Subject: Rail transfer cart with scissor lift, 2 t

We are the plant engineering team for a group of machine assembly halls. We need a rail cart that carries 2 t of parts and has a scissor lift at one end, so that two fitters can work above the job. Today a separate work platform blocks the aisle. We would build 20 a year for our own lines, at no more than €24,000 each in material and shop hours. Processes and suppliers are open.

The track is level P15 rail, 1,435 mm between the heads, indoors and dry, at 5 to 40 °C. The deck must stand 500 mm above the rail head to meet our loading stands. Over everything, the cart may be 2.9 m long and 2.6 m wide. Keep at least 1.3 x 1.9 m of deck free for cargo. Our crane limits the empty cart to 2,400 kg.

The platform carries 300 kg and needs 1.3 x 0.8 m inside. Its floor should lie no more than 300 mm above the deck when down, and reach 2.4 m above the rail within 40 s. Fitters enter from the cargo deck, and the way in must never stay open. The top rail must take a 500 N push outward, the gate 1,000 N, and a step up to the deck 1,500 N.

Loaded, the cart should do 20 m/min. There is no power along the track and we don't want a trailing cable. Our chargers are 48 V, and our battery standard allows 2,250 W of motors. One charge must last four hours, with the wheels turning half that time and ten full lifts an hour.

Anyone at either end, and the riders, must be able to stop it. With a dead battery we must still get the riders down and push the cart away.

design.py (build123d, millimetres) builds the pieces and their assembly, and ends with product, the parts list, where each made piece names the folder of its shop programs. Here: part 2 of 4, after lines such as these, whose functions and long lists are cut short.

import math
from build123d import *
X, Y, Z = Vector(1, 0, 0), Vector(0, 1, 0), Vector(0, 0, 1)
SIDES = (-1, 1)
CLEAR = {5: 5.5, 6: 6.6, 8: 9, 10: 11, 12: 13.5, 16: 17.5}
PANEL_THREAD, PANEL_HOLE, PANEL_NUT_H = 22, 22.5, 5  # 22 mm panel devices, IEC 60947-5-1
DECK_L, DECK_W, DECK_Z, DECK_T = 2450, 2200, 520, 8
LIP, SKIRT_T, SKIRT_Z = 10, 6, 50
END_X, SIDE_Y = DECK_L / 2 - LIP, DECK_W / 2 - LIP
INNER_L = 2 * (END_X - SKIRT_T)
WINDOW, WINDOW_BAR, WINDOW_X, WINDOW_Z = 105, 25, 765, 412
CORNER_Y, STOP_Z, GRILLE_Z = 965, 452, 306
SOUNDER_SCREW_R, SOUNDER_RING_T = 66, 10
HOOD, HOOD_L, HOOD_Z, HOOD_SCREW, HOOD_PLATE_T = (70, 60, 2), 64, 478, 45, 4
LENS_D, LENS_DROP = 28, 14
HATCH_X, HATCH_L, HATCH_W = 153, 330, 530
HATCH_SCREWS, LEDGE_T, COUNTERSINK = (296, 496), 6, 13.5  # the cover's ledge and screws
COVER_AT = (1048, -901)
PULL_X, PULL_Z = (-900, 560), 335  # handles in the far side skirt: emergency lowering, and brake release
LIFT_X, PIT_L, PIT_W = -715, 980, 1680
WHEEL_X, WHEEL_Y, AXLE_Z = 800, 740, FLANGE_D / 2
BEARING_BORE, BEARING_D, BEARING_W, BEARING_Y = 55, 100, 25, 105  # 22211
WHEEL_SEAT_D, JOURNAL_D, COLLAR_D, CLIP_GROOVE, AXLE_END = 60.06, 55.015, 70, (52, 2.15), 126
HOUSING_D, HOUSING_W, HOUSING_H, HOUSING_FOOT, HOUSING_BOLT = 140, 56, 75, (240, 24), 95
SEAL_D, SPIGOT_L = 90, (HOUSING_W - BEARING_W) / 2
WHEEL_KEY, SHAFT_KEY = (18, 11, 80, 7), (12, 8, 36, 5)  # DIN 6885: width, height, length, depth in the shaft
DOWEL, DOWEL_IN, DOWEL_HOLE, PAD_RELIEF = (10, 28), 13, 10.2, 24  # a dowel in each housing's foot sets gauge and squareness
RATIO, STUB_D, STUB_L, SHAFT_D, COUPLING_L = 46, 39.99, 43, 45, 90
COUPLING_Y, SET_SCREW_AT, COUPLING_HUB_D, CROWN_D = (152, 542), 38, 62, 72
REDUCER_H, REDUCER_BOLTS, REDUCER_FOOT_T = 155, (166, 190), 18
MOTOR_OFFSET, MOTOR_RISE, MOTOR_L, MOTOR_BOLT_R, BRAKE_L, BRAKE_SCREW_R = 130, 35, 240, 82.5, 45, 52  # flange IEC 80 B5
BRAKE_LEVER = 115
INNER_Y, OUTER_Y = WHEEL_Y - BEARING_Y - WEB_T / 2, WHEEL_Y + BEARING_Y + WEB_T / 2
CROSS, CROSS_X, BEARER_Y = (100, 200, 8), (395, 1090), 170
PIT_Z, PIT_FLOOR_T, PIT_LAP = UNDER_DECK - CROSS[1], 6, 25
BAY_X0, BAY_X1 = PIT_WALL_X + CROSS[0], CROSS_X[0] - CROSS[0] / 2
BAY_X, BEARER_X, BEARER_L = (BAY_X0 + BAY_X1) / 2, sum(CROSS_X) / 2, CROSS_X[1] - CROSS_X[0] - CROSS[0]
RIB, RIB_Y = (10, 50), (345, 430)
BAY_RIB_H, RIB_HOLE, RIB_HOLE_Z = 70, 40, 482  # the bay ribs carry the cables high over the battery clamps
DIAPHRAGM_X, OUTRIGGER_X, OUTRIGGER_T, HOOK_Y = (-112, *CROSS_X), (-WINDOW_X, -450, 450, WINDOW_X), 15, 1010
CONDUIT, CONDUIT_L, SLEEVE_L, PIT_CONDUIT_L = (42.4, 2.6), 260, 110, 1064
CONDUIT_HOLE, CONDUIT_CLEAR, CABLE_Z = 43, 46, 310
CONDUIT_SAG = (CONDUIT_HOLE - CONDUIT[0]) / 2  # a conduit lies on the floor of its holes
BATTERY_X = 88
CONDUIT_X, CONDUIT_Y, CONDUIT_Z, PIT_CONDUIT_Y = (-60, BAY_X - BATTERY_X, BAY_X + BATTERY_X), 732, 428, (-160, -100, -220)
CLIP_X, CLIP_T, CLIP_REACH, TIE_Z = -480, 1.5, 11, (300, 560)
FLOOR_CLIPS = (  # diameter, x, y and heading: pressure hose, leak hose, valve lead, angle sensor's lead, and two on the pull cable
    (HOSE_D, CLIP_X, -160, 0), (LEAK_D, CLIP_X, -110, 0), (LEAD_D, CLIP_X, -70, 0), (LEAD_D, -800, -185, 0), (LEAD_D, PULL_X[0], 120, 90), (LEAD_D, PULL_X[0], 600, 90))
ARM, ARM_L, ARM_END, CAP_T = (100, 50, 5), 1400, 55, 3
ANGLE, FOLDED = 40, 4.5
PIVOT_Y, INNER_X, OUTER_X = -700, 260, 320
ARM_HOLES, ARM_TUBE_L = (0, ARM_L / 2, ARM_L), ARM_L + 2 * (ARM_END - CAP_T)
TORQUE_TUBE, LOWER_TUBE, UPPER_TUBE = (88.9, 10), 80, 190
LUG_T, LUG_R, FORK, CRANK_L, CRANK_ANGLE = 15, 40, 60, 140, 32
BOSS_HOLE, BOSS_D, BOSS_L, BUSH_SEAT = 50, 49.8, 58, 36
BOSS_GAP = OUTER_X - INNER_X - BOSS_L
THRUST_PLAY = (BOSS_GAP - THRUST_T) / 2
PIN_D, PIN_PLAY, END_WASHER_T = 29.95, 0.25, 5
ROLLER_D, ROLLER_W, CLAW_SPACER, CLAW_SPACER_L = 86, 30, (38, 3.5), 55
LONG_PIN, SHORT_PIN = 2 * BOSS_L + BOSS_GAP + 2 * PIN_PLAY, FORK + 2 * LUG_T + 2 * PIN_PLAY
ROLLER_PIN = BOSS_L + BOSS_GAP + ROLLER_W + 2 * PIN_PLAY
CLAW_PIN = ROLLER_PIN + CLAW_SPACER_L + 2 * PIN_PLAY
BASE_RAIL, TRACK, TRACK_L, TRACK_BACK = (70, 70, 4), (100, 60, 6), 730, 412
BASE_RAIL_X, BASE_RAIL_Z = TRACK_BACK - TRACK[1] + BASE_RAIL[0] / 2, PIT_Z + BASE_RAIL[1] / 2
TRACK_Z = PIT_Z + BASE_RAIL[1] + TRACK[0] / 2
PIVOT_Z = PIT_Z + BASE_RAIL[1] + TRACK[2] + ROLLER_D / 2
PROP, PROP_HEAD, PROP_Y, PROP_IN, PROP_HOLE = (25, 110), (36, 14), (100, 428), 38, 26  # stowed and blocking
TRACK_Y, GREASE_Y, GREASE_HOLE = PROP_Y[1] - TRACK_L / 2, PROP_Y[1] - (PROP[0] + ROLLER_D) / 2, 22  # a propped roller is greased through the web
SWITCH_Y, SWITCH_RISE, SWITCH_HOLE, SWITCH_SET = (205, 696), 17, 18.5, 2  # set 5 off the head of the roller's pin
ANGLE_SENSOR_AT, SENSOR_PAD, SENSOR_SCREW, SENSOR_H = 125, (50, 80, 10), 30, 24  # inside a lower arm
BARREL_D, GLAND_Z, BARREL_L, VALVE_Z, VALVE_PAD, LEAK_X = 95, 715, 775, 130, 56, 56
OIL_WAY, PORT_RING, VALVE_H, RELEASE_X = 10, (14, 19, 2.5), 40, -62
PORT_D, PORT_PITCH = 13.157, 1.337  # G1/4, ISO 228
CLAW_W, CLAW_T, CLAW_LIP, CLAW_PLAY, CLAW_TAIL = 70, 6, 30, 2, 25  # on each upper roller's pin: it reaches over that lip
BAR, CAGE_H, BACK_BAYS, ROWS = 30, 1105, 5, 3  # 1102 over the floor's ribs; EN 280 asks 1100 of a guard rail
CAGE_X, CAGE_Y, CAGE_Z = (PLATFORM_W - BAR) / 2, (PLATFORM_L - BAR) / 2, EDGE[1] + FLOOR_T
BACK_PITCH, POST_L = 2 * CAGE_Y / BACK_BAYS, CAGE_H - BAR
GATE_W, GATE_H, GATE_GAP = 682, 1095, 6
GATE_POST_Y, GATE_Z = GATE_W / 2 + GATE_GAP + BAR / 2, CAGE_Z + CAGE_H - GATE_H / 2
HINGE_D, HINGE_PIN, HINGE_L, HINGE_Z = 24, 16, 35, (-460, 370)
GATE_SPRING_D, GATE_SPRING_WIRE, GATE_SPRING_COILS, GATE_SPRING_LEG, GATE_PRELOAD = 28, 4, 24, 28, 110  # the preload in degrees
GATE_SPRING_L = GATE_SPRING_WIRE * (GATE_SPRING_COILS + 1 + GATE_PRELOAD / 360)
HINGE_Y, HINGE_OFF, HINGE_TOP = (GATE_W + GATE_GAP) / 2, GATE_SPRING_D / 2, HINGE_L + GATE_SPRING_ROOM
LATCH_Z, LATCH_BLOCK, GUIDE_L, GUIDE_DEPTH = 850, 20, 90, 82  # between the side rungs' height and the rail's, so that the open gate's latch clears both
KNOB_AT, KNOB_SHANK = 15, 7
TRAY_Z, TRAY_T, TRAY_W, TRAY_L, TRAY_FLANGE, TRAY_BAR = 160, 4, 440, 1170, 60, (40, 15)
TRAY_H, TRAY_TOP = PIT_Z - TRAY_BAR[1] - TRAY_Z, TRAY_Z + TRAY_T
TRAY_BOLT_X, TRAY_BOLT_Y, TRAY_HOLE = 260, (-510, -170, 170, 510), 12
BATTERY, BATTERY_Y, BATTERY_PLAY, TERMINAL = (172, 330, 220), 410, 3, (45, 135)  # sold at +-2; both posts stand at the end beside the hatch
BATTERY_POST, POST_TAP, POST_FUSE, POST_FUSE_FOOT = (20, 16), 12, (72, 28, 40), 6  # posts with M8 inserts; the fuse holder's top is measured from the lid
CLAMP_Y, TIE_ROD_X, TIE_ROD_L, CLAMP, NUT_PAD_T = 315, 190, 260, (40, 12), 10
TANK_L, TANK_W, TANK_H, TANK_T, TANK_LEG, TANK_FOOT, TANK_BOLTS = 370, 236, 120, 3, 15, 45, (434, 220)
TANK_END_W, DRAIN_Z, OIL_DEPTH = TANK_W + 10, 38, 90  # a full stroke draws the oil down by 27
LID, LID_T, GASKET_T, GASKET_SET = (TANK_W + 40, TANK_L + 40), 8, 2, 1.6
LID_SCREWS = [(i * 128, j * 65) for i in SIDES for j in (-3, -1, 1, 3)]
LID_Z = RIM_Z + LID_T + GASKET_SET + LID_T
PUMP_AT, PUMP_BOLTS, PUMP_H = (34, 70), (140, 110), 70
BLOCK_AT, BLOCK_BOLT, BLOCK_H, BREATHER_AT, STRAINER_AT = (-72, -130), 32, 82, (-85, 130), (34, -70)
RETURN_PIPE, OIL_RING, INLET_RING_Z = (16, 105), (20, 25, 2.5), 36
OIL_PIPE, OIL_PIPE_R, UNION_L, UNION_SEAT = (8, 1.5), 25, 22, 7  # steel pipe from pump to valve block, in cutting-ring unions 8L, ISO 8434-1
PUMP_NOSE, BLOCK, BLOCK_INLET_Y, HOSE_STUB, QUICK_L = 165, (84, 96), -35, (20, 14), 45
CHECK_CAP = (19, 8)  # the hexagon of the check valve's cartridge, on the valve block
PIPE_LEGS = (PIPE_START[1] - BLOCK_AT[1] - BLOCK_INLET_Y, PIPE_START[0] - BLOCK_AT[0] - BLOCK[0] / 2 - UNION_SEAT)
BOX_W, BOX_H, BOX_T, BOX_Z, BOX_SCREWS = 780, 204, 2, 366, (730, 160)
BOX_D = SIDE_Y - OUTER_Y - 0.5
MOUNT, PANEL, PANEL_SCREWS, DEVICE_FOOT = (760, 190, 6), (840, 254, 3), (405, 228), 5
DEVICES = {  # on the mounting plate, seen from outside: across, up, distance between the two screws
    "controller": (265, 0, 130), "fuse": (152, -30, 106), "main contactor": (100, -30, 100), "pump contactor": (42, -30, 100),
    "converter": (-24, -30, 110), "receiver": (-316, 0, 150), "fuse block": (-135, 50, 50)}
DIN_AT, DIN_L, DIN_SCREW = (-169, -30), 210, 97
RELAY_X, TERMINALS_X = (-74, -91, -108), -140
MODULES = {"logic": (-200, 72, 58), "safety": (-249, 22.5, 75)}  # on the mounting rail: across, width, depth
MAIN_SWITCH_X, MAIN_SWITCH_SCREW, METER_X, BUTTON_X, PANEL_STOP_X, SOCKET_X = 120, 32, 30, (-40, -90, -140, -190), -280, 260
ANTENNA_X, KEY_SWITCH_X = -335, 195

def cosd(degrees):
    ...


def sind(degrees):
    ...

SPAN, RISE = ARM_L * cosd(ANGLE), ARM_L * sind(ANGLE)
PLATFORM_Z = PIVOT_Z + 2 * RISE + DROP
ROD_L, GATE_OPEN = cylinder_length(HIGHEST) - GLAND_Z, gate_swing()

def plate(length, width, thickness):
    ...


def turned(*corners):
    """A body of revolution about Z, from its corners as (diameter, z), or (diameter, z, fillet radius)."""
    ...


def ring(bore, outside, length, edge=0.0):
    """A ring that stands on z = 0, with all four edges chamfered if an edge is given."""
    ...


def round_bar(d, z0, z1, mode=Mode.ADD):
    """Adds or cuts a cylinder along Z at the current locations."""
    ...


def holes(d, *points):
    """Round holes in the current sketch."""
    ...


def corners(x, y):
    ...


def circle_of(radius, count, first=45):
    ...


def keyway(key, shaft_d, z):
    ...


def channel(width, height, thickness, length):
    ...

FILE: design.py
PUMP_HOLES = [(PUMP_AT[0] + x, PUMP_AT[1] + y) for x, y in corners(*PUMP_BOLTS)]
BLOCK_HOLES = [(BLOCK_AT[0] + i * BLOCK_BOLT, BLOCK_AT[1]) for i in SIDES]


def make_tank_lid():
    with BuildPart() as p:
        with BuildSketch():
            RectangleRounded(*LID, 10)
            holes(CLEAR[6], *LID_SCREWS)
            holes(8, *PUMP_HOLES, *BLOCK_HOLES)
            holes(PANEL_THREAD, BREATHER_AT)  # tapped M22 x 1.5: the breather unscrews by hand, to fill and to read the dipstick
            holes(PANEL_HOLE, STRAINER_AT)
            holes(RETURN_PIPE[0] + 1, BLOCK_AT)
        extrude(amount=LID_T)
    return p.part


def make_pressure_pipe():
    """From the pump's union at the origin toward -Y, and round to -X."""
    with BuildPart() as p:
        with BuildLine():
            FilletPolyline((0, 0), (0, -PIPE_LEGS[0]), (-PIPE_LEGS[1], -PIPE_LEGS[0]), radius=OIL_PIPE_R)
        with BuildSketch(Plane.XZ):
            Circle(OIL_PIPE[0] / 2)
            Circle(OIL_PIPE[0] / 2 - OIL_PIPE[1], mode=Mode.SUBTRACT)
        sweep()
    return p.part


BOX_CONDUITS = [(-x, CONDUIT_Z - BOX_Z) for x in CONDUIT_X]
GLAND_AT = (CABLE_Z - BOX_Z, HOOK_Y - OUTER_Y)


def make_box_shell():
    """Back and both ends of the control box."""
    with BuildPart() as p:
        add(channel(BOX_W, BOX_D, BOX_T, BOX_H - 2 * BOX_T))
        with Locations(*BOX_CONDUITS):
            Hole(CONDUIT_CLEAR / 2)
        with Locations(*corners(*BOX_SCREWS)):
            Hole(CLEAR[8] / 2)
        with BuildSketch(Plane.YZ), Locations(GLAND_AT):
            Circle(PANEL_HOLE / 2)
        extrude(amount=-BOX_W, mode=Mode.SUBTRACT)
    return p.part


def make_box_wall():
    return plate(BOX_W, BOX_D, BOX_T)


DEVICE_SCREWS = [(x, y + j * pitch / 2) for x, y, pitch in DEVICES.values() for j in SIDES]
DIN_SCREWS = [(DIN_AT[0] + i * DIN_SCREW, DIN_AT[1]) for i in SIDES]


def make_mounting_plate():
    with BuildPart() as p:
        with BuildSketch():
            RectangleRounded(*MOUNT[:2], 5)
            holes(CONDUIT_CLEAR, *BOX_CONDUITS)
            holes(CLEAR[8], *corners(*BOX_SCREWS))
            holes(5, *DEVICE_SCREWS, *DIN_SCREWS)
        extrude(amount=MOUNT[2])
    return p.part


PANEL_DEVICE_X = (METER_X, *BUTTON_X, PANEL_STOP_X, SOCKET_X, ANTENNA_X)


def make_control_panel():
    with BuildPart() as p:
        with BuildSketch():
            RectangleRounded(*PANEL[:2], 8)
            with GridLocations(*PANEL_SCREWS, 3, 2):
                holes(CLEAR[6], (0, 0))
            holes(PANEL_HOLE, *[(x, 0) for x in (*PANEL_DEVICE_X, KEY_SWITCH_X)])
            holes(42, (MAIN_SWITCH_X, 0))
            holes(CLEAR[6], *[(MAIN_SWITCH_X, j * MAIN_SWITCH_SCREW) for j in SIDES])
        extrude(amount=PANEL[2])
    return p.part


# Standard parts

HEX_HEAD = {8: (13, 5.3), 10: (16, 6.4), 12: (18, 7.5), 16: (24, 10)}
CAP_HEAD = {5: (8.5, 4), 6: (10, 5), 8: (13, 6)}
WASHER = {10: (10.7, 21, 2.5), 12: (13, 25.4, 3.4), 16: (17, 30.7, 3.4)}  # wedge-lock pairs, DIN 25201
NUT_H, SWITCH_NUT_H, SUNK_HEAD = 6.8, 4, (13.44, 3.72)
HINGE_WASHER, CLAMP_WASHER = (8.4, 24, 2), (8.4, 16, 1.6)  # ISO 7093 and ISO 7089


def hexagon(across_flats, z0, z1, mode=Mode.ADD):
    add(Solid.extrude(Face(Wire.make_polygon([(*c, z0) for c in circle_of(across_flats / 2 / cosd(30), 6, 0)])), Z * (z1 - z0)), mode=mode)


def block(x, y, z0, z1, mode=Mode.ADD):
    with Locations((0, 0, (z0 + z1) / 2)):
        Box(x, y, abs(z1 - z0), mode=mode)


def hex_bolt(d, length):
    with BuildPart() as p:
        hexagon(HEX_HEAD[d][0], 0, HEX_HEAD[d][1])
        round_bar(d, 0, -length)
    return p.part


def cap_screw(d, length):
    with BuildPart() as p:
        round_bar(CAP_HEAD[d][0], 0, d)
        round_bar(d, 0, -length)
        hexagon(CAP_HEAD[d][1], 0.45 * d, d, Mode.SUBTRACT)
    return p.part


def nut(d, across_flats, height):
    with BuildPart() as p:
        hexagon(across_flats, 0, height)
        Hole(d / 2)
    return p.part


def make_lock_nut():
    with BuildPart() as p:
        hexagon(13, 0, NUT_H)
        round_bar(12.2, NUT_H, 9.2)
        Hole(4)
    return p.part


def button_screw(length=10):
    with BuildPart() as p:
        add(turned((0, -length), (6, -length), (6, 0), (10.5, 0), (10.5, 0.5), (8.4, 2.1), (5, 3.3), (0, 3.3)))
        hexagon(4, 1.2, 3.3, Mode.SUBTRACT)
    return p.part


def make_hatch_screw():
    with BuildPart() as p:
        add(turned((0, -16), (6, -16), (6, -SUNK_HEAD[1]), (SUNK_HEAD[0], 0), (0, 0)))
        hexagon(4, -2.2, 0, Mode.SUBTRACT)
    return p.part


def make_tie_rod():
    return turned((0, 0), (8, 0), (8, -TIE_ROD_L), (0, -TIE_ROD_L))


def make_dowel():
    (d, length), ground = DOWEL, DOWEL[0] + 0.015  # m6
    return turned((0, 0), (d - 1, 0), (ground, 1.5), (ground, length - 1.5), (d - 1, length), (0, length))


def make_grease_nipple():
    with BuildPart() as p:
        add(turned((0, -5.5), (8, -5.5), (8, 3), (4.5, 5), (4.5, 7), (6.4, 8.5), (6.4, 10), (3.5, 12.5), (0, 12.5)))
        hexagon(9, 0, 3)
    return p.part


def make_circlip():
    with BuildPart() as p:
        with BuildSketch():
            with Locations((-1.2, 0)):
                Circle(31)
            holes(CLIP_GROOVE[0], (0, 0))
            with Locations((30, 0)):
                Rectangle(16, 6, mode=Mode.SUBTRACT)
        extrude(amount=2)
    return p.part


def make_bearing_inner():
    return ring(BEARING_BORE, 77, BEARING_W, 1)


def make_bearing_outer():
    return ring(77.2, BEARING_D, BEARING_W, 1)


def lip_seal(shaft, seat, width):
    """As sold: the lip is under its shaft's size, and the rim over its seat's."""
    rim, lip = seat + 0.3, shaft - 1.2
    return turned((rim, 0), (rim, width), (seat - 4, width), (seat - 4, 2), (shaft + 6, 2), (shaft + 6, width - 2), (lip, width - 3), (shaft + 3, 0))


def coupling_seat(end):
    """Cuts the keyway and the set screw's hole in the hub at this end of a coupling."""
    with Locations((0, 0, end * COUPLING_L / 4)):
        Box(23.3, SHAFT_KEY[0], COUPLING_L / 2, align=(Align.MIN, Align.CENTER, Align.CENTER), mode=Mode.SUBTRACT)
    with Locations(Plane.YZ), Locations((0, end * SET_SCREW_AT)):
        round_bar(8, 0, -32, Mode.SUBTRACT)


def make_coupling():
    """The rigid half of a flex-rigid gear coupling: a flanged hub on the floating shaft, toward +Z, and the toothed sleeve that is bolted to it."""
    hub, room = COUPLING_HUB_D, CROWN_D + 0.1
    with BuildPart() as p:
        add(turned((40, 0), (40, COUPLING_L / 2), (hub, COUPLING_L / 2), (hub, 12), (112, 12), (112, -12), (86, -12), (82, -31),
                   (hub + 0.2, -31), (hub + 0.2, -26), (room, -26), (room, 0)))
        with Locations(*circle_of(49, 6)):
            round_bar(10, -18, 18)
        coupling_seat(1)
    return p.part


def make_coupling_hub():
    """The coupling's one crowned hub, on the reducer's output or the axle. Each floating shaft hangs in two such meshes; the teeth aren't drawn."""
    hub, tail, nose = COUPLING_HUB_D, -COUPLING_L / 2, STUB_L - COUPLING_L / 2
    with BuildPart() as p:
        add(turned((40, tail), (hub, tail), (hub, -24), (CROWN_D, -24, 3), (CROWN_D, -12, 3), (hub, -12), (hub, nose), (40, nose)))
        coupling_seat(-1)
    return p.part


def make_set_screw():
    with BuildPart() as p:
        add(turned((0, -10), (6.8, -10), (8, -9.4), (8, 0), (0, 0)))
        hexagon(4, -3.9, 0, Mode.SUBTRACT)
    return p.part


# Bought drive units. The reducer's output lies along Z, its foot toward +Y and its motor toward +X.

MOTOR_FACE = Plane((MOTOR_OFFSET, MOTOR_RISE, 0), x_dir=(0, 0, -1), z_dir=(1, 0, 0))
REDUCER_END = COUPLING_Y[0] - COUPLING_L / 2


def make_reducer_case():
    with BuildPart() as p:
        for inset, mode in ((0, Mode.ADD), (9, Mode.SUBTRACT)):
            with BuildSketch():
                with Locations((20, 35)):
                    RectangleRounded(190 - 2 * inset, 220 - 2 * inset, 45 - inset)
            extrude(amount=70 - inset, both=True, mode=mode)
        for end in SIDES:
            round_bar(105, end * 61, end * 92)
        with Locations((0, REDUCER_H - REDUCER_FOOT_T / 2, 0)):
            Box(REDUCER_BOLTS[0] + 40, REDUCER_FOOT_T, REDUCER_BOLTS[1] + 36)
        with Locations(MOTOR_FACE):
            round_bar(200, 0, -16)
            round_bar(70, 0, -60)
            round_bar(130, 0, -4, Mode.SUBTRACT)
            round_bar(35.1, 0, -60, Mode.SUBTRACT)
            round_bar(42.1, 0, -12, Mode.SUBTRACT)
            with Locations(*circle_of(MOTOR_BOLT_R, 4)):
                round_bar(10, 0, -16, Mode.SUBTRACT)
        Hole((SHAFT_D + 0.1) / 2)
        with Locations(Plane.XZ), Locations(*corners(*REDUCER_BOLTS)):
            Hole(CLEAR[12] / 2)
    return p.part


def make_reducer_output():
    """Output shaft and crown wheel; the teeth aren't drawn."""
    tip = REDUCER_END + STUB_L
    with BuildPart() as p:
        round_bar(SHAFT_D, -REDUCER_END, REDUCER_END)
        round_bar(STUB_D, -tip, tip)
        round_bar(124, 16, 60.9)
        round_bar(56, -60.9, -50)
        for turn in (0, 180):
            with Locations(Rot(0, turn, 0)):
                keyway(SHAFT_KEY, STUB_D, REDUCER_END + STUB_L / 2)
    return p.part


def make_reducer_input():
    """Hollow input shaft and pinion, from the motor's face."""
    with BuildPart() as p:
        add(turned((19, -6), (42, -6), (42, -11.9), (35, -11.9), (35, -60.1), (42, -60.1), (42, -65), (30, -65), (30, -100), (0, -100), (0, -42), (19, -42)))
        with Locations((6.15, 0)):
            block(12.3, 6, -6, -42, Mode.SUBTRACT)
    return p.part


def make_travel_motor():
    with BuildPart() as p:
        add(turned((25.1, -3.5), (129.95, -3.5), (129.95, 0), (200, 0), (200, 12), (128, 12), (140, 30), (140, MOTOR_L - 6), (128, MOTOR_L), (25.1, MOTOR_L),
                   (25.1, MOTOR_L - 20), (81, MOTOR_L - 20), (81, 24), (25.1, 24)))
        with Locations((0, 80)):
            block(70, 34, 110, 190)
        with Locations(*circle_of(MOTOR_BOLT_R, 4)):
            round_bar(12, 0, 12, Mode.SUBTRACT)
        with Locations(*circle_of(BRAKE_SCREW_R, 3, 30)):
            round_bar(6, MOTOR_L, MOTOR_L - 14, Mode.SUBTRACT)
    return p.part


def make_motor_rotor():
    with BuildPart() as p:
        add(turned((0, -40), (19, -40), (19, -4), (25, -4), (25, 24.1), (40, 24.1), (40, 40), (80, 40), (80, 170), (52, 175), (52, MOTOR_L - 20.1),
                   (25, MOTOR_L - 20.1), (25, MOTOR_L + 1), (0, MOTOR_L + 1)))
        hexagon(19, MOTOR_L, MOTOR_L + 16)
        with Locations((6, 0)):
            block(12, 6, -8, -38)
    return p.part


def make_brake():
    """With its hand release toward -X: an anchor for the pull cable's sheath, and the lever."""
    with BuildPart() as p:
        add(turned((30, 0), (124, 0), (124, BRAKE_L), (30, BRAKE_L), (30, 13.2), (90, 13.2), (90, 4.8), (30, 4.8)))
        with Locations((-BRAKE_LEVER / 2 - 32, 0)):
            block(BRAKE_LEVER - 46, 24, 0, 4)
            block(BRAKE_LEVER - 46, 14, 30, 36)
        with Locations(*circle_of(BRAKE_SCREW_R, 3, 30)):
            Hole(CLEAR[6] / 2)
    return p.part


def make_brake_disc():
    with BuildPart() as p:
        round_bar(89.6, 5, 13)
        hexagon(19.05, 5, 13, Mode.SUBTRACT)
    return p.part


# The bought cylinder lies along Z from its base eye; rod and rod eye are measured from the rod eye, the piston from its face on the rod's side.


def eye(way):
    with BuildPart() as p:
        with BuildSketch(Plane.YZ):
            Circle(38)
            with Locations((0, way * 26)):
                Rectangle(60, 52)
            holes(BUSH_SEAT, (0, 0))
        extrude(amount=BOSS_L / 2, both=True)
    return p.part


def make_cylinder_barrel():
    with BuildPart() as p:
        add(eye(1))
        add(turned((0, 52), (85, 52), (BARREL_D, 57), (BARREL_D, GLAND_Z + 10), (106, GLAND_Z + 15), (106, BARREL_L - 20), (86, BARREL_L - 20), (86, GLAND_Z),
                   (80, GLAND_Z), (80, 80), (0, 80)))
        with Locations((0, VALVE_PAD - 7)):
            block(60, 14, VALVE_Z - 32, VALVE_Z + 32)
        with Locations(Plane.XZ), Locations((0, VALVE_Z)):
            round_bar(OIL_WAY, -30, -VALVE_PAD, Mode.SUBTRACT)
            with Locations((0, -22), (0, 22)):
                round_bar(6, 12 - VALVE_PAD, -VALVE_PAD, Mode.SUBTRACT)
        with Locations((LEAK_X, 0)):
            block(22, 22, GLAND_Z - 30, GLAND_Z)
            round_bar(6, GLAND_Z - 30, GLAND_Z - 4, Mode.SUBTRACT)
        with Locations(Plane.YZ), Locations((0, GLAND_Z - 8)):
            round_bar(5, 30, LEAK_X, Mode.SUBTRACT)
    return p.part


def make_cylinder_gland():
    z, top = GLAND_Z, BARREL_L
    return turned((50.1, z), (86, z), (86, top - 20), (110, top - 20), (110, top - 2), (106, top), (58, top), (58, top - 6), (50.1, top - 6),
                  (50.1, z + 35), (60, z + 35), (60, z + 25), (50.1, z + 25))


def make_cylinder_rod():
    return turned((0, -52), (50, -52), (50, -ROD_L), (36, -ROD_L), (36, -ROD_L - 50), (0, -ROD_L - 50))


def make_piston():
    return turned((36, 0), (79.9, 0), (79.9, -20), (68, -20), (68, -30), (79.9, -30), (79.9, -50), (36, -50))


def o_ring(bore, outside, cord):
    with BuildPart() as p:
        Torus((bore + outside) / 4, cord / 2)
    return p.part


def make_lowering_valve():
    """Stands on the barrel's pad: block, solenoid, hose stub, the pull cable's release, and a port for the pressure sensor."""
    with BuildPart() as p:
        block(60, 64, 0, VALVE_H)
        with Locations(Plane.XZ), Locations((0, 20)):
            round_bar(36, 32, 86)
            round_bar(20, 86, 92)
        with Locations(Plane.YZ), Locations((0, 20)):
            round_bar(22, 30, 48)
            round_bar(16, -30, RELEASE_X)
            round_bar(OIL_WAY, 0, 48, Mode.SUBTRACT)
        round_bar(OIL_WAY + 2, 0, 27, Mode.SUBTRACT)
        round_bar(PORT_D, VALVE_H - 11, VALVE_H, Mode.SUBTRACT)
        round_bar(2, 0, VALVE_H, Mode.SUBTRACT)
        round_bar(PORT_RING[1], 0, PORT_RING[2] * 0.8, Mode.SUBTRACT)
        with Locations((0, -22), (0, 22)):
            Hole(CLEAR[6] / 2)
    return p.part


# Bought parts of the power unit and the electrics. Their gears, poppets and contacts aren't drawn


def union(z):
    """A cutting-ring union with its nut, on a face at this z."""
    round_bar(19, z, z + UNION_L)
    round_bar(OIL_PIPE[0], z + UNION_SEAT, z + UNION_L, Mode.SUBTRACT)
    round_bar(OIL_PIPE[0] - 2 * OIL_PIPE[1], z - 1, z + UNION_L, Mode.SUBTRACT)


def make_pump():
    """Motor and gear pump on a foot; the pump points toward -Y, and its inlet plugs onto the strainer's pipe."""
    with BuildPart() as p:
        block(PUMP_BOLTS[0] + 24, PUMP_BOLTS[1] + 24, 0, 8)
        block(70, 120, 8, 30)
        with Locations(Plane.XZ), Locations((0, PUMP_H)):
            round_bar(114, -120, 80)
            round_bar(96, -135, 105)
            block(72, 80, 105, PUMP_NOSE)
            round_bar(OIL_WAY, PUMP_AT[1] - STRAINER_AT[1], PUMP_NOSE, Mode.SUBTRACT)
            union(PUMP_NOSE)
        with Locations((0, STRAINER_AT[1] - PUMP_AT[1])):
            round_bar(OIL_WAY + 2, 0, PUMP_H + OIL_WAY / 2 + 1, Mode.SUBTRACT)
            round_bar(OIL_RING[0] + 0.2, 0, INLET_RING_Z + 8, Mode.SUBTRACT)
            round_bar(OIL_RING[1] - 1, INLET_RING_Z - 1.7, INLET_RING_Z + 1.7, Mode.SUBTRACT)
        with Locations((0, 90)):
            block(40, 36, PUMP_H, PUMP_H + 85)
        with Locations(*corners(*PUMP_BOLTS)):
            Hole(CLEAR[8] / 2)
    return p.part


def make_valve_block():
    """The running pump holds its drain valve shut; at rest, the hose drains through the flow regulator and the return pipe.
    The check valve keeps the hose's pressure off the pump and off the drain valve's pilot."""
    with BuildPart() as p:
        block(*BLOCK, 0, BLOCK_H)
        round_bar(OIL_RING[1], 0, 0.8 * OIL_RING[2], Mode.SUBTRACT)
        round_bar(RETURN_PIPE[0], OIL_RING[2], -RETURN_PIPE[1])
        round_bar(14, BLOCK_H, BLOCK_H + 30)
        round_bar(50, BLOCK_H + 30, BLOCK_H + 55)
        with Locations(Plane.YZ), Locations(*[(y - BLOCK_AT[1], BASE_RAIL_Z - LID_Z) for y in PIT_CONDUIT_Y[:2]]):
            round_bar(HOSE_STUB[0], -BLOCK[0] / 2 - HOSE_STUB[1], 0)
        with Locations(Plane.XZ), Locations((0, 40)):
            round_bar(24, 48, 85)
        with Locations(Plane.YZ), Locations((BLOCK_INLET_Y, PUMP_H)):
            round_bar(OIL_WAY, -12, BLOCK[0] / 2, Mode.SUBTRACT)
            union(BLOCK[0] / 2)
        # Pressure goes down through the check valve to the cylinder's hose; leak oil and the relief valve's oil go to the return pipe.
        (pressure, leak), level = [y - BLOCK_AT[1] for y in PIT_CONDUIT_Y[:2]], BASE_RAIL_Z - LID_Z
        with Locations(Plane.YZ), Locations((pressure, level), (leak, level)):
            round_bar(OIL_WAY, -BLOCK[0] / 2 - HOSE_STUB[1], 8, Mode.SUBTRACT)
        with Locations((-6, pressure - 2)):
            round_bar(OIL_WAY + 3, level - 7, PUMP_H + 7, Mode.SUBTRACT)
            hexagon(CHECK_CAP[0], BLOCK_H, BLOCK_H + CHECK_CAP[1])
        with Locations(Plane.XZ), Locations((0, level)):
            round_bar(OIL_WAY - 2, -leak, 0, Mode.SUBTRACT)
        round_bar(OIL_WAY + 2, -RETURN_PIPE[1], level + 7, Mode.SUBTRACT)
        with Locations((-BLOCK_BOLT, 0), (BLOCK_BOLT, 0)):
            Hole(CLEAR[8] / 2)
    return p.part


def make_quick_coupling():
    """The hose's half; it screws onto a stub of the valve block, whose tip is at z = 0."""
    d, depth = HOSE_STUB[0], HOSE_STUB[1] - 1
    return turned((d, -depth), (28, -depth), (28, 12), (20, 14), (20, QUICK_L - depth), (6, QUICK_L - depth), (6, 0), (d, 0))


def make_pressure_sensor():
    return turned((0, -9), (PORT_D, -9), (PORT_D, 0), (22, 0), (22, 38), (14, 40), (14, 50), (0, 50))


def make_angle_sensor():
    with BuildPart() as p:
        block(40, 2 * SENSOR_SCREW + 14, 0, DEVICE_FOOT)
        block(40, 44, 0, SENSOR_H)
        with Locations((0, -SENSOR_SCREW), (0, SENSOR_SCREW)):
            Hole(CLEAR[5] / 2)
    return p.part


def panel_device(head, tail=40):
    """A device for a 22 mm hole: the head's corners as (diameter, z) from the panel up, then thread and body behind."""
    return turned((0, -tail), (20, -tail), (20, -18), (PANEL_THREAD, -18), (PANEL_THREAD, 0), *head, (0, head[-1][1]))


def make_stop_button():
    return panel_device([(30, 0), (30, 7), (22, 8), (22, 15), (40, 16), (40, 22), (32, 27), (16, 29)])


def make_push_button():
    return panel_device([(29, 0), (29, 9), (23, 10), (23, 12), (20, 13)])


def make_key_switch():
    with BuildPart() as p:
        add(panel_device([(29, 0), (29, 9), (20, 10), (20, 16)]))
        block(3, 20, 16, 34)
    return p.part


def make_pull_handle():
    with BuildPart() as p:
        add(panel_device([(30, 0), (30, 5), (10, 6), (10, 34)]))
        with Locations(Plane.YZ), Locations((0, 34)):
            round_bar(14, -35, 35)
    return p.part


def make_battery_meter():
    return panel_device([(44, 0), (44, 8), (40, 10)])


def make_charging_socket():
    return panel_device([(34, 0), (34, 4), (30, 4), (30, 20)])


def make_cable_gland():
    return turned((14, -12), (PANEL_THREAD, -12), (PANEL_THREAD, 0), (29, 0), (29, 5), (26, 5), (26, 20), (20, 25), (14, 25))


def make_breather():
    with BuildPart() as p:
        add(panel_device([(32, 0), (32, 8), (24, 8), (24, 22), (46, 22), (46, 48), (38, 54)], 22))
        round_bar(14, -22, 44, Mode.SUBTRACT)
        with Locations((8.5, 0)):
            round_bar(2.5, -22, OIL_DEPTH - TANK_H - 60)  # dipstick
        with Locations(Plane.XZ), Locations((0, 34)):
            Hole(2.5)
    return p.part


def make_strainer():
    """Its bulkhead thread points up through the lid, to the pump's inlet."""
    with BuildPart() as p:
        add(panel_device([(32, 0), (32, 6), (18, 6), (18, 82), (56, 82), (56, 118)], 52))
        round_bar(OIL_WAY + 2, -52, 87, Mode.SUBTRACT)
        round_bar(52, 85, 115, Mode.SUBTRACT)
        with Locations(Plane.XZ, Plane.YZ), Locations((0, 104)):
            Hole(7)
    return p.part


def make_antenna():
    return panel_device([(38, 0), (38, 8), (30, 16), (14, 18)], 19)


def make_drain_cock():
    return panel_device([(32, 0), (32, 8), (24, 8), (24, 30), (14, 32), (14, 40)], 19)


def make_distance_sensor():
    with BuildPart() as p:
        add(panel_device([(24, 0), (24, 1)], 20))
        block(48, 44, 0, HOOD_L - 14)
        with Locations((0, -LENS_DROP)):
            round_bar(LENS_D, 20, HOOD_L - 2)
        with Locations((0, 11)):
            round_bar(14, HOOD_L - 17, HOOD_L - 14, Mode.SUBTRACT)
    return p.part


def make_sounder():
    with BuildPart() as p:
        add(turned((0, 30), (30, 30), (104, 0), (150, 0), (150, 3), (112, 3), (104, 65), (90, 75), (0, 75)))
        with Locations(*circle_of(SOUNDER_SCREW_R, 2, 90)):
            Hole(CLEAR[5] / 2)
    return p.part


def make_lift_switch():
    """About the middle of its thread; the sensing face points toward -Z."""
    return turned((0, -22), (18, -22), (18, 22), (12, 24), (12, 32), (0, 32))


POST_TOP = BATTERY[2] + BATTERY_POST[1]


def make_battery():
    """Its plus post is toward -X."""
    with BuildPart() as p:
        block(*BATTERY[:2], 0, BATTERY[2])
        with Locations(*[(i * TERMINAL[0], -TERMINAL[1]) for i in SIDES]):
            round_bar(BATTERY_POST[0], BATTERY[2], POST_TOP)
            round_bar(8, POST_TOP, POST_TOP - POST_TAP, Mode.SUBTRACT)
    return p.part


def make_post_fuse():
    """Shrouds a plus post, whose top is at the origin. Its screw lies deep in a well, and the lead leaves on top, toward +X."""
    (length, width, high), (d, post) = POST_FUSE, BATTERY_POST
    with BuildPart() as p:
        with BuildSketch(Plane.XY.offset(1 - post)), Locations(((length - width) / 2, 0)):
            RectangleRounded(length, width, 5)
        extrude(amount=high - 1)
        round_bar(d + 0.4, -post, 0, Mode.SUBTRACT)
        round_bar(CAP_HEAD[8][0] + 1, POST_FUSE_FOOT, high, Mode.SUBTRACT)
        Hole(CLEAR[8] / 2)
    return p.part


def make_terminal_boot():
    """Grips a minus post, whose top is at the origin; the lead leaves by its neck."""
    d, post = BATTERY_POST
    return turned((d - 0.6, 1 - post), (d + 5, 1 - post), (d + 5, 8), (12, 14), (12, 22), (8.2, 22), (8.2, 12), (d - 0.6, 6))


STUD_H = 12
DEVICE_BODIES = {  # width, height, depth and studs
    "controller": (175, 115, 70, [(x, 30) for x in (-60, -20, 20, 60)]), "fuse": (38, 90, 36, [(0, -30), (0, 30)]),
    "main contactor": (52, 80, 70, [(0, -22), (0, 22)]), "pump contactor": (52, 80, 70, [(0, -22), (0, 22)]),
    "converter": (66, 94, 36, corners(32, 60)), "receiver": (72, 130, 72, [(0, -40), (0, 40)]),
    "fuse block": (44, 38, 30, corners(22, 20))}


def device(name):
    (width, height, depth, studs), pitch = DEVICE_BODIES[name], DEVICES[name][2]
    with BuildPart() as p:
        block(width, pitch + 14, 0, DEVICE_FOOT)
        block(width, height, 0, depth)
        with Locations(*studs):
            round_bar(14, depth, depth + STUD_H)
        with Locations((0, -pitch / 2), (0, pitch / 2)):
            Hole(CLEAR[5] / 2)
    return p.part


def make_din_rail():
    """Top-hat rail 35 x 7.5, EN 60715."""
    with BuildPart() as p:
        block(DIN_L, 27, 0, 7.5)
        block(DIN_L, 35, 6.5, 7.5)
        block(DIN_L, 25, 1, 7.5, Mode.SUBTRACT)
        with Locations((-DIN_SCREW, 0), (DIN_SCREW, 0)):
            Hole(CLEAR[5] / 2)
    return p.part


def rail_module(width, depth):
    with BuildPart() as p:
        block(width, 76, 4, depth)
        block(width, 35, 6.5, 7.5, Mode.SUBTRACT)
        block(width, 34, 4, 6.5, Mode.SUBTRACT)
    return p.part


def make_main_switch():
    """Its body lies behind the panel, at z = 0."""
    with BuildPart() as p:
        block(64, 84, -45, 0)
        round_bar(40, 0, 12)
        block(36, 12, 12, 30)
        with Locations((0, -22), (0, 22)):
            round_bar(14, -45, -45 - STUD_H)
        with Locations((0, -MAIN_SWITCH_SCREW), (0, MAIN_SWITCH_SCREW)):
            round_bar(6, 0, -10, Mode.SUBTRACT)
    return p.part

def make_handset():
    """Hangs by an open hook, whose tip is at the origin; the hook also spans a rail of the cage, where the riders take it."""
    span, top = BAR + 1.5, -BAR - 8
    with BuildPart() as p:
        with Locations((0, 21 - span - 1.5)):
            block(48, 42, top - 125, top)
        fillet(p.edges(), 8)
        with Locations(Plane.XZ.offset(span + 1.5)), Locations((0, top - 72)), GridLocations(20, 26, 2, 4):
            round_bar(13, -1, 3)
        with Locations(Plane.YZ), Locations((21 - span - 1.5, top - 26)):
            round_bar(24, 23, 34)  # stop button
        with BuildSketch(Plane.YZ):
            Polygon((1.5, -6), (1.5, 3), (-span - 4.5, 3), (-span - 4.5, top - 20), (1 - span, top - 20), (1 - span, top - 4), (-span - 1.5, top), (-span - 1.5, 0),
                    (-1.5, 0), (-1.5, -6), align=None)
        extrude(amount=2.5, both=True)
    return p.part


def hinge_half(way):
    """A weld-on hinge: a barrel with its leaf toward +X. The lower half has the pin, which runs on as the spring's mandrel."""
    with BuildPart() as p:
        round_bar(HINGE_D, way * 0.05, way * HINGE_L)
        with Locations((HINGE_OFF - 3, -way * 13)):
            block(6, 28, way * 1, way * HINGE_L)
        if way < 0:
            round_bar(HINGE_PIN, -1, HINGE_TOP)
            round_bar(8, HINGE_TOP - 18, HINGE_TOP, Mode.SUBTRACT)
        else:
            round_bar(HINGE_PIN + 0.1, 0, HINGE_L, Mode.SUBTRACT)
    return p.part


SPRING_LEGS = [((GATE_SPRING_D - GATE_SPRING_WIRE) / 2 + 0.02, -way * GATE_SPRING_LEG, (GATE_SPRING_L + way * (GATE_SPRING_L - GATE_SPRING_WIRE - 1)) / 2) for way in SIDES]


def make_gate_spring():
    """Close-wound coils as a plain ring; the lower leg's tip bears on the post, the upper's on the gate."""
    with BuildPart() as p:
        add(ring(GATE_SPRING_D - 2 * GATE_SPRING_WIRE, GATE_SPRING_D, GATE_SPRING_L))
        for x, y, z in SPRING_LEGS:
            with Locations(Plane.XZ), Locations((x, z)):
                round_bar(GATE_SPRING_WIRE, 0, -y)
    return p.part


def make_latch_knob():
    return turned((0, -9), (5, -9), (5, 0), (KNOB_SHANK, 0), (KNOB_SHANK, 8), (16, 11), (16, 18), (12, 21), (0, 21))


# Where the pieces stand


def at(origin, z=Z, x=X):
    return Plane(origin, x_dir=x, z_dir=z).location


def lay(middle, along, across):
    """Places a tube: its X along, its Y across."""
    return at(middle, along.cross(across), along)


def upright(y, thickness):
    """Places a plate that is drawn in x and z, with its middle at y."""
    return at((0, y + thickness / 2, 0), -Y)


def spot(place, x=0.0, y=0.0, z=0.0):
    return (place * Pos(x, y, z)).position


FLIP = Rot(180, 0, 0)
ENDS = [Rot(0, 0, 0), Rot(0, 0, 180)]
END_FACES = [end * at((END_X, 0, 0), X, Y) for end in ENDS]
HOODS = [face * Pos(0, HOOD_Z) for face in END_FACES]
STOPS = [face * Pos(CORNER_Y, STOP_Z) for face in END_FACES]
SOUNDERS = [face * Pos(CORNER_Y, GRILLE_Z, -SKIRT_T) * FLIP for face in END_FACES]
TRACKS = [at((LIFT_X + side * TRACK_BACK, PROP_Y[1] + side * TRACK_L / 2, TRACK_Z), -X * side, -Y * side) for side in SIDES]
CONDUITS = [*[lay((x, j * CONDUIT_Y, CONDUIT_Z - CONDUIT_SAG), Y, Z) for j in SIDES for x in CONDUIT_X],
            *[Pos(BAY_X0 + 17 - CONDUIT_L / 2, y, BASE_RAIL_Z - CONDUIT_SAG) for y in PIT_CONDUIT_Y[:2]]]
SLEEVES = [Pos(x, 0, CONDUIT_Z - CONDUIT_SAG) for x in CROSS_X]
PIT_CONDUIT = Pos(BAY_X0 + 17 - PIT_CONDUIT_L / 2, PIT_CONDUIT_Y[2], BASE_RAIL_Z - CONDUIT_SAG)
MOUTHS = [place * at(X * end * length / 2, X * end, Y)
          for places, length in ((CONDUITS, CONDUIT_L), (SLEEVES, SLEEVE_L), ([PIT_CONDUIT], PIT_CONDUIT_L)) for place in places for end in SIDES]
GROMMETS = [end * at((x + OUTRIGGER_T / 2, HOOK_Y, CABLE_Z), X, Y) for end in ENDS for x in OUTRIGGER_X[2:]]
PULLS = [at((x, SIDE_Y, PULL_Z), Y) for x in PULL_X]
PULL_GROMMETS = [at((x, y, PULL_Z), way) for x, y, way in ((PULL_X[0], OUTER_Y, Y), (PULL_X[1], OUTER_Y, Y), (PULL_X[1], INNER_Y, -Y))]
RIB_GROMMETS = [at((x, j * (RIB_Y[0] - RIB[0] / 2), RIB_HOLE_Z), -Y * j) for j, used in ((-1, CONDUIT_X[:1]), (1, CONDUIT_X)) for x in used]
CLIPS = [Pos(x, y, PIT_Z) * Rot(0, 0, turn) for _, x, y, turn in FLOOR_CLIPS]
SWITCHES = [TRACKS[0] * Pos(y - TRACK_Y, -SWITCH_RISE) * FLIP for y in SWITCH_Y]

# Arms: X along the arm from its lower pin, Z along the pins.
LOWER_INNER, LOWER_OUTER, UPPER_INNER, UPPER_OUTER = [
    at((LIFT_X, PIVOT_Y + SPAN * (way < 0), PIVOT_Z + RISE * stage), X, Vector(0, way * cosd(ANGLE), sind(ANGLE))) for stage in (0, 1) for way in (1, -1)]
ARMS = [frame * Pos(0, 0, side * x) for frame, x in ((LOWER_INNER, INNER_X), (LOWER_OUTER, OUTER_X), (UPPER_INNER, INNER_X), (UPPER_OUTER, OUTER_X)) for side in SIDES]
BOSSES = [arm * Pos(s, 0, -BOSS_L / 2) for arm in ARMS for s in ARM_HOLES]
CRANKS = [LOWER_OUTER * Pos(LOWER_TUBE, 0) * Rot(0, 0, CRANK_ANGLE), UPPER_INNER * Pos(UPPER_TUBE, 0) * Rot(0, 0, CRANK_ANGLE)]
BASE_EYE, ROD_EYE = [spot(crank, CRANK_L) for crank in CRANKS]
THRUST = (ROD_EYE - BASE_EYE).normalized()
BARREL, ROD = at(BASE_EYE, THRUST), at(ROD_EYE, THRUST)
VALVE = BARREL * at((0, VALVE_PAD, VALVE_Z), Y)
ANGLE_SENSOR = ARMS[0] * Pos(ANGLE_SENSOR_AT, 0, ARM[1] / 2 + SENSOR_PAD[2])
FOOT, LOWER_CROSS, FAR_KNEE = [spot(LOWER_INNER, s) for s in ARM_HOLES]
NEAR_KNEE, UPPER_CROSS, UPPER_ROLLER = [spot(UPPER_INNER, s) for s in ARM_HOLES]
LOWER_ROLLER, HEAD = spot(LOWER_OUTER), spot(UPPER_OUTER, ARM_L)
ARM_JOINTS = (LOWER_CROSS, NEAR_KNEE, FAR_KNEE, UPPER_CROSS)


def both_sides(point, out, toward=Y):
    """Two places on a pin's axis, this far to each side of the lift's middle, with Z outward."""
    return [at(point + X * side * out, X * side, toward) for side in SIDES]


ROLLERS = [*both_sides(LOWER_ROLLER, OUTER_X + BOSS_L / 2 + BOSS_GAP), *both_sides(UPPER_ROLLER, INNER_X + BOSS_L / 2 + BOSS_GAP)]
THRUST_WASHERS = [*[place for point in ARM_JOINTS for place in both_sides(point, INNER_X + BOSS_L / 2 + THRUST_PLAY)],
                  *[r * Pos(0, 0, THRUST_PLAY - BOSS_GAP) for r in ROLLERS]]
OVER_FORK = FORK / 2 + LUG_T + PIN_PLAY
LONG_PINS = [place for point in ARM_JOINTS for place in both_sides(point, OUTER_X + BOSS_L / 2 + PIN_PLAY)]
SHORT_PINS = [*both_sides(FOOT, INNER_X + OVER_FORK, -Z), *both_sides(HEAD, OUTER_X + OVER_FORK, Z),
              *[both_sides(point, OVER_FORK, (crank.position - point).normalized())[0] for point, crank in zip((BASE_EYE, ROD_EYE), CRANKS)]]
ROLLER_PINS = [r * Pos(0, 0, ROLLER_W + PIN_PLAY) for r in ROLLERS[:2]]
CLAW_PINS = [place * FLIP for place in both_sides(UPPER_ROLLER, INNER_X - BOSS_L / 2 - PIN_PLAY, Z)]
PIN_SETS = (("Long pin", LONG_PIN, LONG_PINS), ("Short pin", SHORT_PIN, SHORT_PINS), ("Roller pin", ROLLER_PIN, ROLLER_PINS), ("Claw pin", CLAW_PIN, CLAW_PINS))
PINS = [(f"{piece}-{k}", length, place) for piece, length, places in PIN_SETS for k, place in enumerate(places, 1)]
PIN_ENDS = [place * Pos(0, 0, -length) * FLIP for _, length, place in PINS]
END_WASHERS, CLAWS = PIN_ENDS[:-2], PIN_ENDS[-2:]
PIN_SEATS = [*[end * Pos(0, 0, END_WASHER_T) for end in END_WASHERS], *[end * Pos(0, 0, CLAW_T) for end in CLAWS]]
EYE_BUSHES = [at(point - X * BOSS_L / 2, X, Y) for point in (BASE_EYE, ROD_EYE)]
FORK_FACES = (-FORK / 2 - LUG_T, FORK / 2)

PLATFORM = Pos(LIFT_X, 0, PLATFORM_Z)
RAIL_Z, SILL_Z = CAGE_Z + CAGE_H - BAR / 2, GATE_Z - (GATE_H - BAR) / 2
RUNG_Z = [RAIL_Z - k * (CAGE_H - BAR) / ROWS for k in range(ROWS - 1, 0, -1)]
POSTS = [(CAGE_X, -GATE_POST_Y), (CAGE_X, -CAGE_Y), (0, -CAGE_Y), *[(-CAGE_X, k * BACK_PITCH - CAGE_Y) for k in range(BACK_BAYS + 1)],
         (0, CAGE_Y), (CAGE_X, CAGE_Y), (CAGE_X, GATE_POST_Y)]
GATE = PLATFORM * Pos(CAGE_X, 0, GATE_Z)
HINGES = [GATE * Pos(-BAR / 2 - HINGE_OFF, HINGE_Y, z) for z in HINGE_Z]
GATE_SPRINGS = [place * Pos(0, 0, HINGE_L + 0.5) for place in HINGES]
LATCH = PLATFORM * at((CAGE_X - (BAR + LATCH_BLOCK) / 2, -GATE_W / 2, LATCH_Z), -X, Y)

WHEELS = [at((x, side * WHEEL_Y, AXLE_Z), Y * side, -X * side) for x in (WHEEL_X, -WHEEL_X) for side in SIDES]
HOUSINGS = [wheel * Rot(0, turn, 0) * Pos(0, 0, BEARING_Y - HOUSING_W / 2) for wheel in WHEELS for turn in (180, 0)]
DRIVEN_HOUSINGS = (0, 2)
COVERS = [housing * Pos(0, 0, HOUSING_W - SPIGOT_L) for housing in HOUSINGS]
HOUSING_BOLTS = [housing * at((side * HOUSING_BOLT, HOUSING_H - HOUSING_FOOT[1], HOUSING_W / 2), -Y) for housing in HOUSINGS for side in SIDES]
HOUSING_FEET = [housing * at((0, HOUSING_H, HOUSING_W / 2), Y) for housing in HOUSINGS]
SHAFT_LINES = [wheel * Pos(0, 0, -WHEEL_Y) for wheel in WHEELS[:2]]
COUPLINGS = [line * Pos(0, 0, y) * Rot(turn, 0, 0) for line in SHAFT_LINES for y, turn in zip(COUPLING_Y, (0, 180))]
SHAFT_KEY_Y = [y + end * (COUPLING_L - STUB_L) / 2 for y in COUPLING_Y for end in SIDES]
SET_SCREWS = [line * at((-STUB_D / 2 - 10, 0, y + end * SET_SCREW_AT), -X, Y) for line in SHAFT_LINES for y in COUPLING_Y for end in SIDES]
REDUCER = SHAFT_LINES[1]
MOTOR = REDUCER * MOTOR_FACE.location
REDUCER_SEATS = [at((WHEEL_X + x, y, AXLE_Z + REDUCER_H - REDUCER_FOOT_T), -Z) for x, y in corners(*REDUCER_BOLTS)]

TRAY = Pos(BAY_X, 0, TRAY_TOP)
TRAY_SEATS = [at((BAY_X + i * TRAY_BOLT_X, y, TRAY_Z + TRAY_H - TRAY_T), -Z) for i in SIDES for y in TRAY_BOLT_Y]
PACKS = [TRAY * Rot(0, 0, 90 - 90 * j) * Pos(0, BATTERY_Y) for j in SIDES]
BATTERIES = [pack * Pos(i * BATTERY_X, 0) for pack in PACKS for i in SIDES]
PLUS_POSTS, MINUS_POSTS = [[battery * Pos(i * TERMINAL[0], -TERMINAL[1], POST_TOP) for battery in BATTERIES] for i in SIDES]
TIE_RODS = [TRAY * Pos(i * TIE_ROD_X, j * CLAMP_Y) for j in SIDES for i in SIDES]
TANK, TANK_TOP = Pos(HATCH_X, 0, TRAY_TOP), Pos(HATCH_X, 0, LID_Z)
TANK_ENDS = [TANK * Rot(0, 0, 90 * side) * Pos(TANK_L / 2 - TANK_T, 0) for side in SIDES]
TANK_PORTS = [TANK_ENDS[0] * at((TANK_T, 0, DRAIN_Z), X, Y), TANK_TOP * Pos(*BREATHER_AT), TANK_TOP * Pos(*STRAINER_AT, -LID_T) * FLIP]
DRAIN, BREATHER, STRAINER = [port * Pos(0, 0, GASKET_SET) for port in TANK_PORTS]
QUICK_COUPLINGS = [at((HATCH_X + BLOCK_AT[0] - BLOCK[0] / 2 - HOSE_STUB[1], y, BASE_RAIL_Z), -X, Y) for y in PIT_CONDUIT_Y[:2]]

BOX = at((0, OUTER_Y, BOX_Z), Y, -X)
BOARD = BOX * Pos(0, 0, BOX_T + MOUNT[2])
FASCIA = BOX * Pos(0, 0, SIDE_Y - OUTER_Y + PANEL[2])
GLAND = BOX * at((-BOX_W / 2, *GLAND_AT), -X, Y)
HANDSET = Pos(COVER_AT[0] + HATCH_SCREWS[0] / 2, COVER_AT[1] - HATCH_SCREWS[1] / 2, DECK_Z + DECK_T)

# Each 22 mm device, and the thickness of the wall that its nut draws it against.
NUTTED = [*[(hood * Pos(0, 0, HOOD_PLATE_T), HOOD_PLATE_T) for hood in HOODS], *[(stop, SKIRT_T) for stop in STOPS],
          *[(FASCIA * Pos(x, 0), PANEL[2]) for x in PANEL_DEVICE_X], (GLAND, BOX_T), (TANK_PORTS[0], TANK_T), (TANK_PORTS[2], LID_T),
          (FASCIA * Pos(KEY_SWITCH_X, 0), PANEL[2]), *[(pull, SKIRT_T) for pull in PULLS]]


def on_board(name):
    return BOARD * Pos(*DEVICES[name][:2])


def rungs(first, last, levels=RUNG_Z):
    """The places of the rungs between these posts, bay by bay."""
    bays = [(Vector(*a), Vector(*b)) for a, b in zip(POSTS[first:last], POSTS[first + 1:last + 1])]
    return [PLATFORM * lay((a + b) / 2 + Z * z, (b - a).normalized(), Z) for a, b in bays for z in levels]


def copies(piece, places):
    return [place * piece for place in places]


# Cables and hoses

DOWN = -Z
BLACK, RED, GREY = "black rubber", "red rubber", "grey rubber"


def route(d, *bends, body="frame", radius=None):
    """Points and headings along a line of corners, each rounded at this radius, or at a little over three diameters."""
    points = [Vector(p) for p in bends]
    ways = [(b - a).normalized() for a, b in zip(points, points[1:])]
    through = [[body, points[0], ways[0]]]
    for corner, before, after in zip(points[1:], ways, ways[1:]):
        reach = (radius or 3.3 * d) * math.tan(math.radians(before.get_angle(after)) / 2)
        through += [[body, corner - before * reach, before], [body, corner + after * reach, after]] if reach > 0.1 else []
    return [*through, [body, points[-1], ways[-1]]]


def cable(d, finish, *bends, then=(), radius=None):
    return {"d": d, "finish": finish, "through": [*route(d, *bends, radius=radius), *then]}


def stud(name, k):
    return spot(on_board(name), *DEVICE_BODIES[name][3][k], DEVICE_BODIES[name][2] + STUD_H)


def terminal(column, row):
    return spot(BOARD, TERMINALS_X + 14 * column, DIN_AT[1] + 14 * row, 50)


def relay(k, row):
    return spot(BOARD, RELAY_X[k], DIN_AT[1] + 25 * row, 66)


def module(name, row, column=0):
    x, _, depth = MODULES[name]
    return spot(BOARD, x + 14 * column, DIN_AT[1] + 14 * row, depth)


def across(start, y, end):
    """From a terminal out to a lane at this y, along the lane, and in again."""
    start, end = Vector(start), Vector(end)
    return [start, (start.X, y, start.Z), (end.X, y, end.Z), end]


def over_pack(conduit, dx, dz, side=1):
    """The two corners at which a cable climbs from a conduit of the box beam to the hole in the bay rib."""
    return [(CONDUIT_X[conduit] + dx, side * y, z + dz) for y, z in ((575, CONDUIT_Z), (400, RIB_HOLE_Z))]


def to_bay(start, lane, conduit, dx, dz, until):
    """From a terminal in the control box through a conduit and the bay rib, as far as this y."""
    low, high = over_pack(conduit, dx, dz)
    return [*across(start, lane, low), high, (high[0], until, high[2])]


def link(start, end, *between):
    """In series: up out of one block's post fuse, and down into the next block's boot."""
    return cable(8, BLACK, start, (start.X, start.Y, LINK_Z), *between, (end.X, end.Y, LINK_Z), end)


def to_pit(start, lane, dx, dz, conduit, until):
    """Across the bay, down, and through one of the pit's conduits as far as this x."""
    y = PIT_CONDUIT_Y[conduit]
    return [*to_bay(start, lane, 0, dx, dz, y), (CONDUIT_X[0] + dx, y, BASE_RAIL_Z + dz), (until, y, BASE_RAIL_Z + dz)]


def on_floor(line, *places):
    """The corners (x, y) of a line that lies at the height of its clip on the pit floor."""
    return [(x, y, PIT_Z + CLIP_T + FLOOR_CLIPS[line][0] / 2 + 0.1) for x, y in places]


def over_floor(line, x, until=60, beside=0):
    """Through a line's clip, or tied on beside it, and loose on the pit floor to this x. The corner is its slack for the lift's stroke."""
    d, _, y, _ = FLOOR_CLIPS[line]
    return on_floor(line, (CLIP_X + 10 + 1.5 * d, y + beside), (x, y + beside), (x, until))


def to_drive(start, lane, dx, dz):
    """Round the hatch, and down to the sleeve in the cross beam."""
    corner_y = PAST_RIB + dx
    lane_corners = ((corner_y, RIB_HOLE_Z), (200, RIB_HOLE_Z), (60, CONDUIT_Z), (dx, CONDUIT_Z))
    return [*to_bay(start, lane, 2, dx, dz, corner_y), *[(SIDE_LANE_X + dx, y, z + dz) for y, z in lane_corners]]


def to_corner(end, k):
    """Through the outriggers' holes to the stop button (k = 1) or the sounder (k = -1) at one end."""
    i, z = 1 - 2 * end, CABLE_Z + 3.2 * k
    plug = spot(STOPS[end], z=-40) if k > 0 else spot(SOUNDERS[end], z=SOUNDER_RING_T + 75)
    return [(i * (WINDOW_X + 60), i * HOOK_Y, z), plug - X * i * 60, plug]


def on_barrel(d, *bends, radius=None):
    return route(d, *[spot(BARREL, *p) for p in bends], body="barrel", radius=radius)


def panel_lead(d, finish, tail, end, lane, loop=260):
    """From the back of the panel to the board, with a service loop: the panel can be set down on the floor with all its leads on."""
    middle, rise = (tail + end) / 2, Z * math.copysign(35, tail.Z - end.Z)
    turn = Vector(middle.X - math.copysign(loop, middle.X), lane, middle.Z)
    return cable(d, finish, tail, (tail.X, lane, tail.Z), turn + rise, turn - rise, (end.X, lane, end.Z), end)


MAIN_STUDS = [spot(FASCIA, MAIN_SWITCH_X, j * 22, -PANEL[2] - 45 - STUD_H) for j in SIDES]
PUMP_STUDS = [spot(TANK_TOP, PUMP_AT[0] + i * 10, PUMP_AT[1] + 108, PUMP_H + 72) for i in SIDES]
MOTOR_STUDS = [spot(MOTOR, -i * 10, 97, 150) for i in SIDES]
BRAKE_PLUG = spot(MOTOR, 0, 62, MOTOR_L + 22)
SENSOR_PLUGS = [spot(hood, z=HOOD_PLATE_T - 20) for hood in HOODS]
SWITCH_PLUGS = [spot(switch, z=SWITCH_SET + 32) for switch in SWITCHES]
HOSE_ENDS = [spot(place, z=QUICK_L - HOSE_STUB[1] + 1) for place in QUICK_COUPLINGS]
PULL_TAILS, BRAKE_ANCHOR = [spot(pull, z=-40) for pull in PULLS], spot(MOTOR, -BRAKE_LEVER, 0, MOTOR_L)
PIT_LANE_X, SIDE_LANE_X, PAST_RIB, VALVE_Y = -INNER_L / 2 + 15, 308, RIB_Y[0] - 40, VALVE_PAD + 20
PLUS = [spot(post, TERMINAL[0], 0, POST_FUSE[2] - BATTERY_POST[1]) for post in PLUS_POSTS]  # behind each block's fuse
MINUS = [post.position for post in MINUS_POSTS]
LINK_Z = PLUS[0].Z + 28
CONTROL_MINUS, CONTROL_PLUS = terminal(1, -2), terminal(1, -1)  # from the converter's output, studs 2 and 3; studs 0 and 1 are its input
SAFETY_FEED, SWITCHED_RAIL = module("safety", -2, -0.5), module("safety", -2, 0.5)  # before and behind the safety relay's two contacts

# Rails:  48 V, 100 Ah from four blocks in series -> 100 A fuse -> main switch -> main contactor; 16 mm2, 85 A at the peak.
#           A 125 A fuse sits on each block's plus post, so that a short between any two leads or links (2.5 kA) runs through one. The minus posts are booted.
#         24 V control, 10 A: main switch -> 10 A fuse -> converter, which limits its own current -> terminal block; 1 mm2.
#           It feeds only the safety relay, logic module, receiver, sensors and sounders.
#         24 V switched, 6 A: terminal block -> the safety relay's two contacts in series -> main contactor's coil and the commons of relays 1 to 3.
#         Charging, 20 A: socket -> 25 A fuse -> the 100 A fuse's stud; 4 mm2. The meter lies across the converter's input.
# Stop buttons (three) and the receiver's stop contact: in series on the safety relay's two channels, four cores each. A stop takes the switched
#         rail away, whatever the logic module or a welded relay does: both motors stop, the brake closes and the lowering valve shuts.
# Key switch: only selects whose buttons the logic module follows. It bridges no stop, so the riders' handset also stops what the panel moves;
#         when the handset is flat, off or lost, nothing moves.
# Travel motor (20 A, 40 A peak):  motor controller's M+ and M-, two cores of 6 mm2.
# Pump motor (42 A):               pump contactor and the controller's B-, two cores of 16 mm2.
# Brake (1 A): relay 1.   Lowering valve (0.8 A): relay 2.   Pump contactor's coil (0.33 A): relay 3.   Two cores each, on the switched rail.
# Logic module, inputs (5 mA each, by the terminal block): forward, back, up and down from the panel or the receiver, as the key switch selects;
#         the safety relay's signal contact; two distance sensors and two lift switches, three cores each; pressure and arm angle, 0 to 10 V.
# Logic module, outputs: the coils of relays 1 to 3, the controller's forward and back, and the sounders (0.3 A each, two cores). Its rules:
#         All motions are hold-to-run, and the sounders are on in each of them, lowering too.
#         Travel needs a free way ahead and the lift down. Raising ends at the upper lift switch.
#         Lowering halts with the arms at 16 degrees, and goes on only if it is asked for anew after 3 seconds.
#         Pressure and arm angle give the platform's load: over 330 kg the lift stands and the sounders are on.
# The riders take the handset, with its stop button, up with them; the key switch then locks out the panel's four buttons.
# Without power, the two pull handles open the lowering valve and the brake for as long as they are held.
CABLES = [
    cable(8, RED, *to_bay(stud("fuse", 0), 1000, 2, 0, -11, PLUS[3].Y), PLUS[3]),
    cable(8, BLACK, *to_bay(stud("controller", 1), 985, 1, 0, -11, PAST_RIB + 15), (MINUS[2].X, MINUS[2].Y, LINK_Z), MINUS[2]),
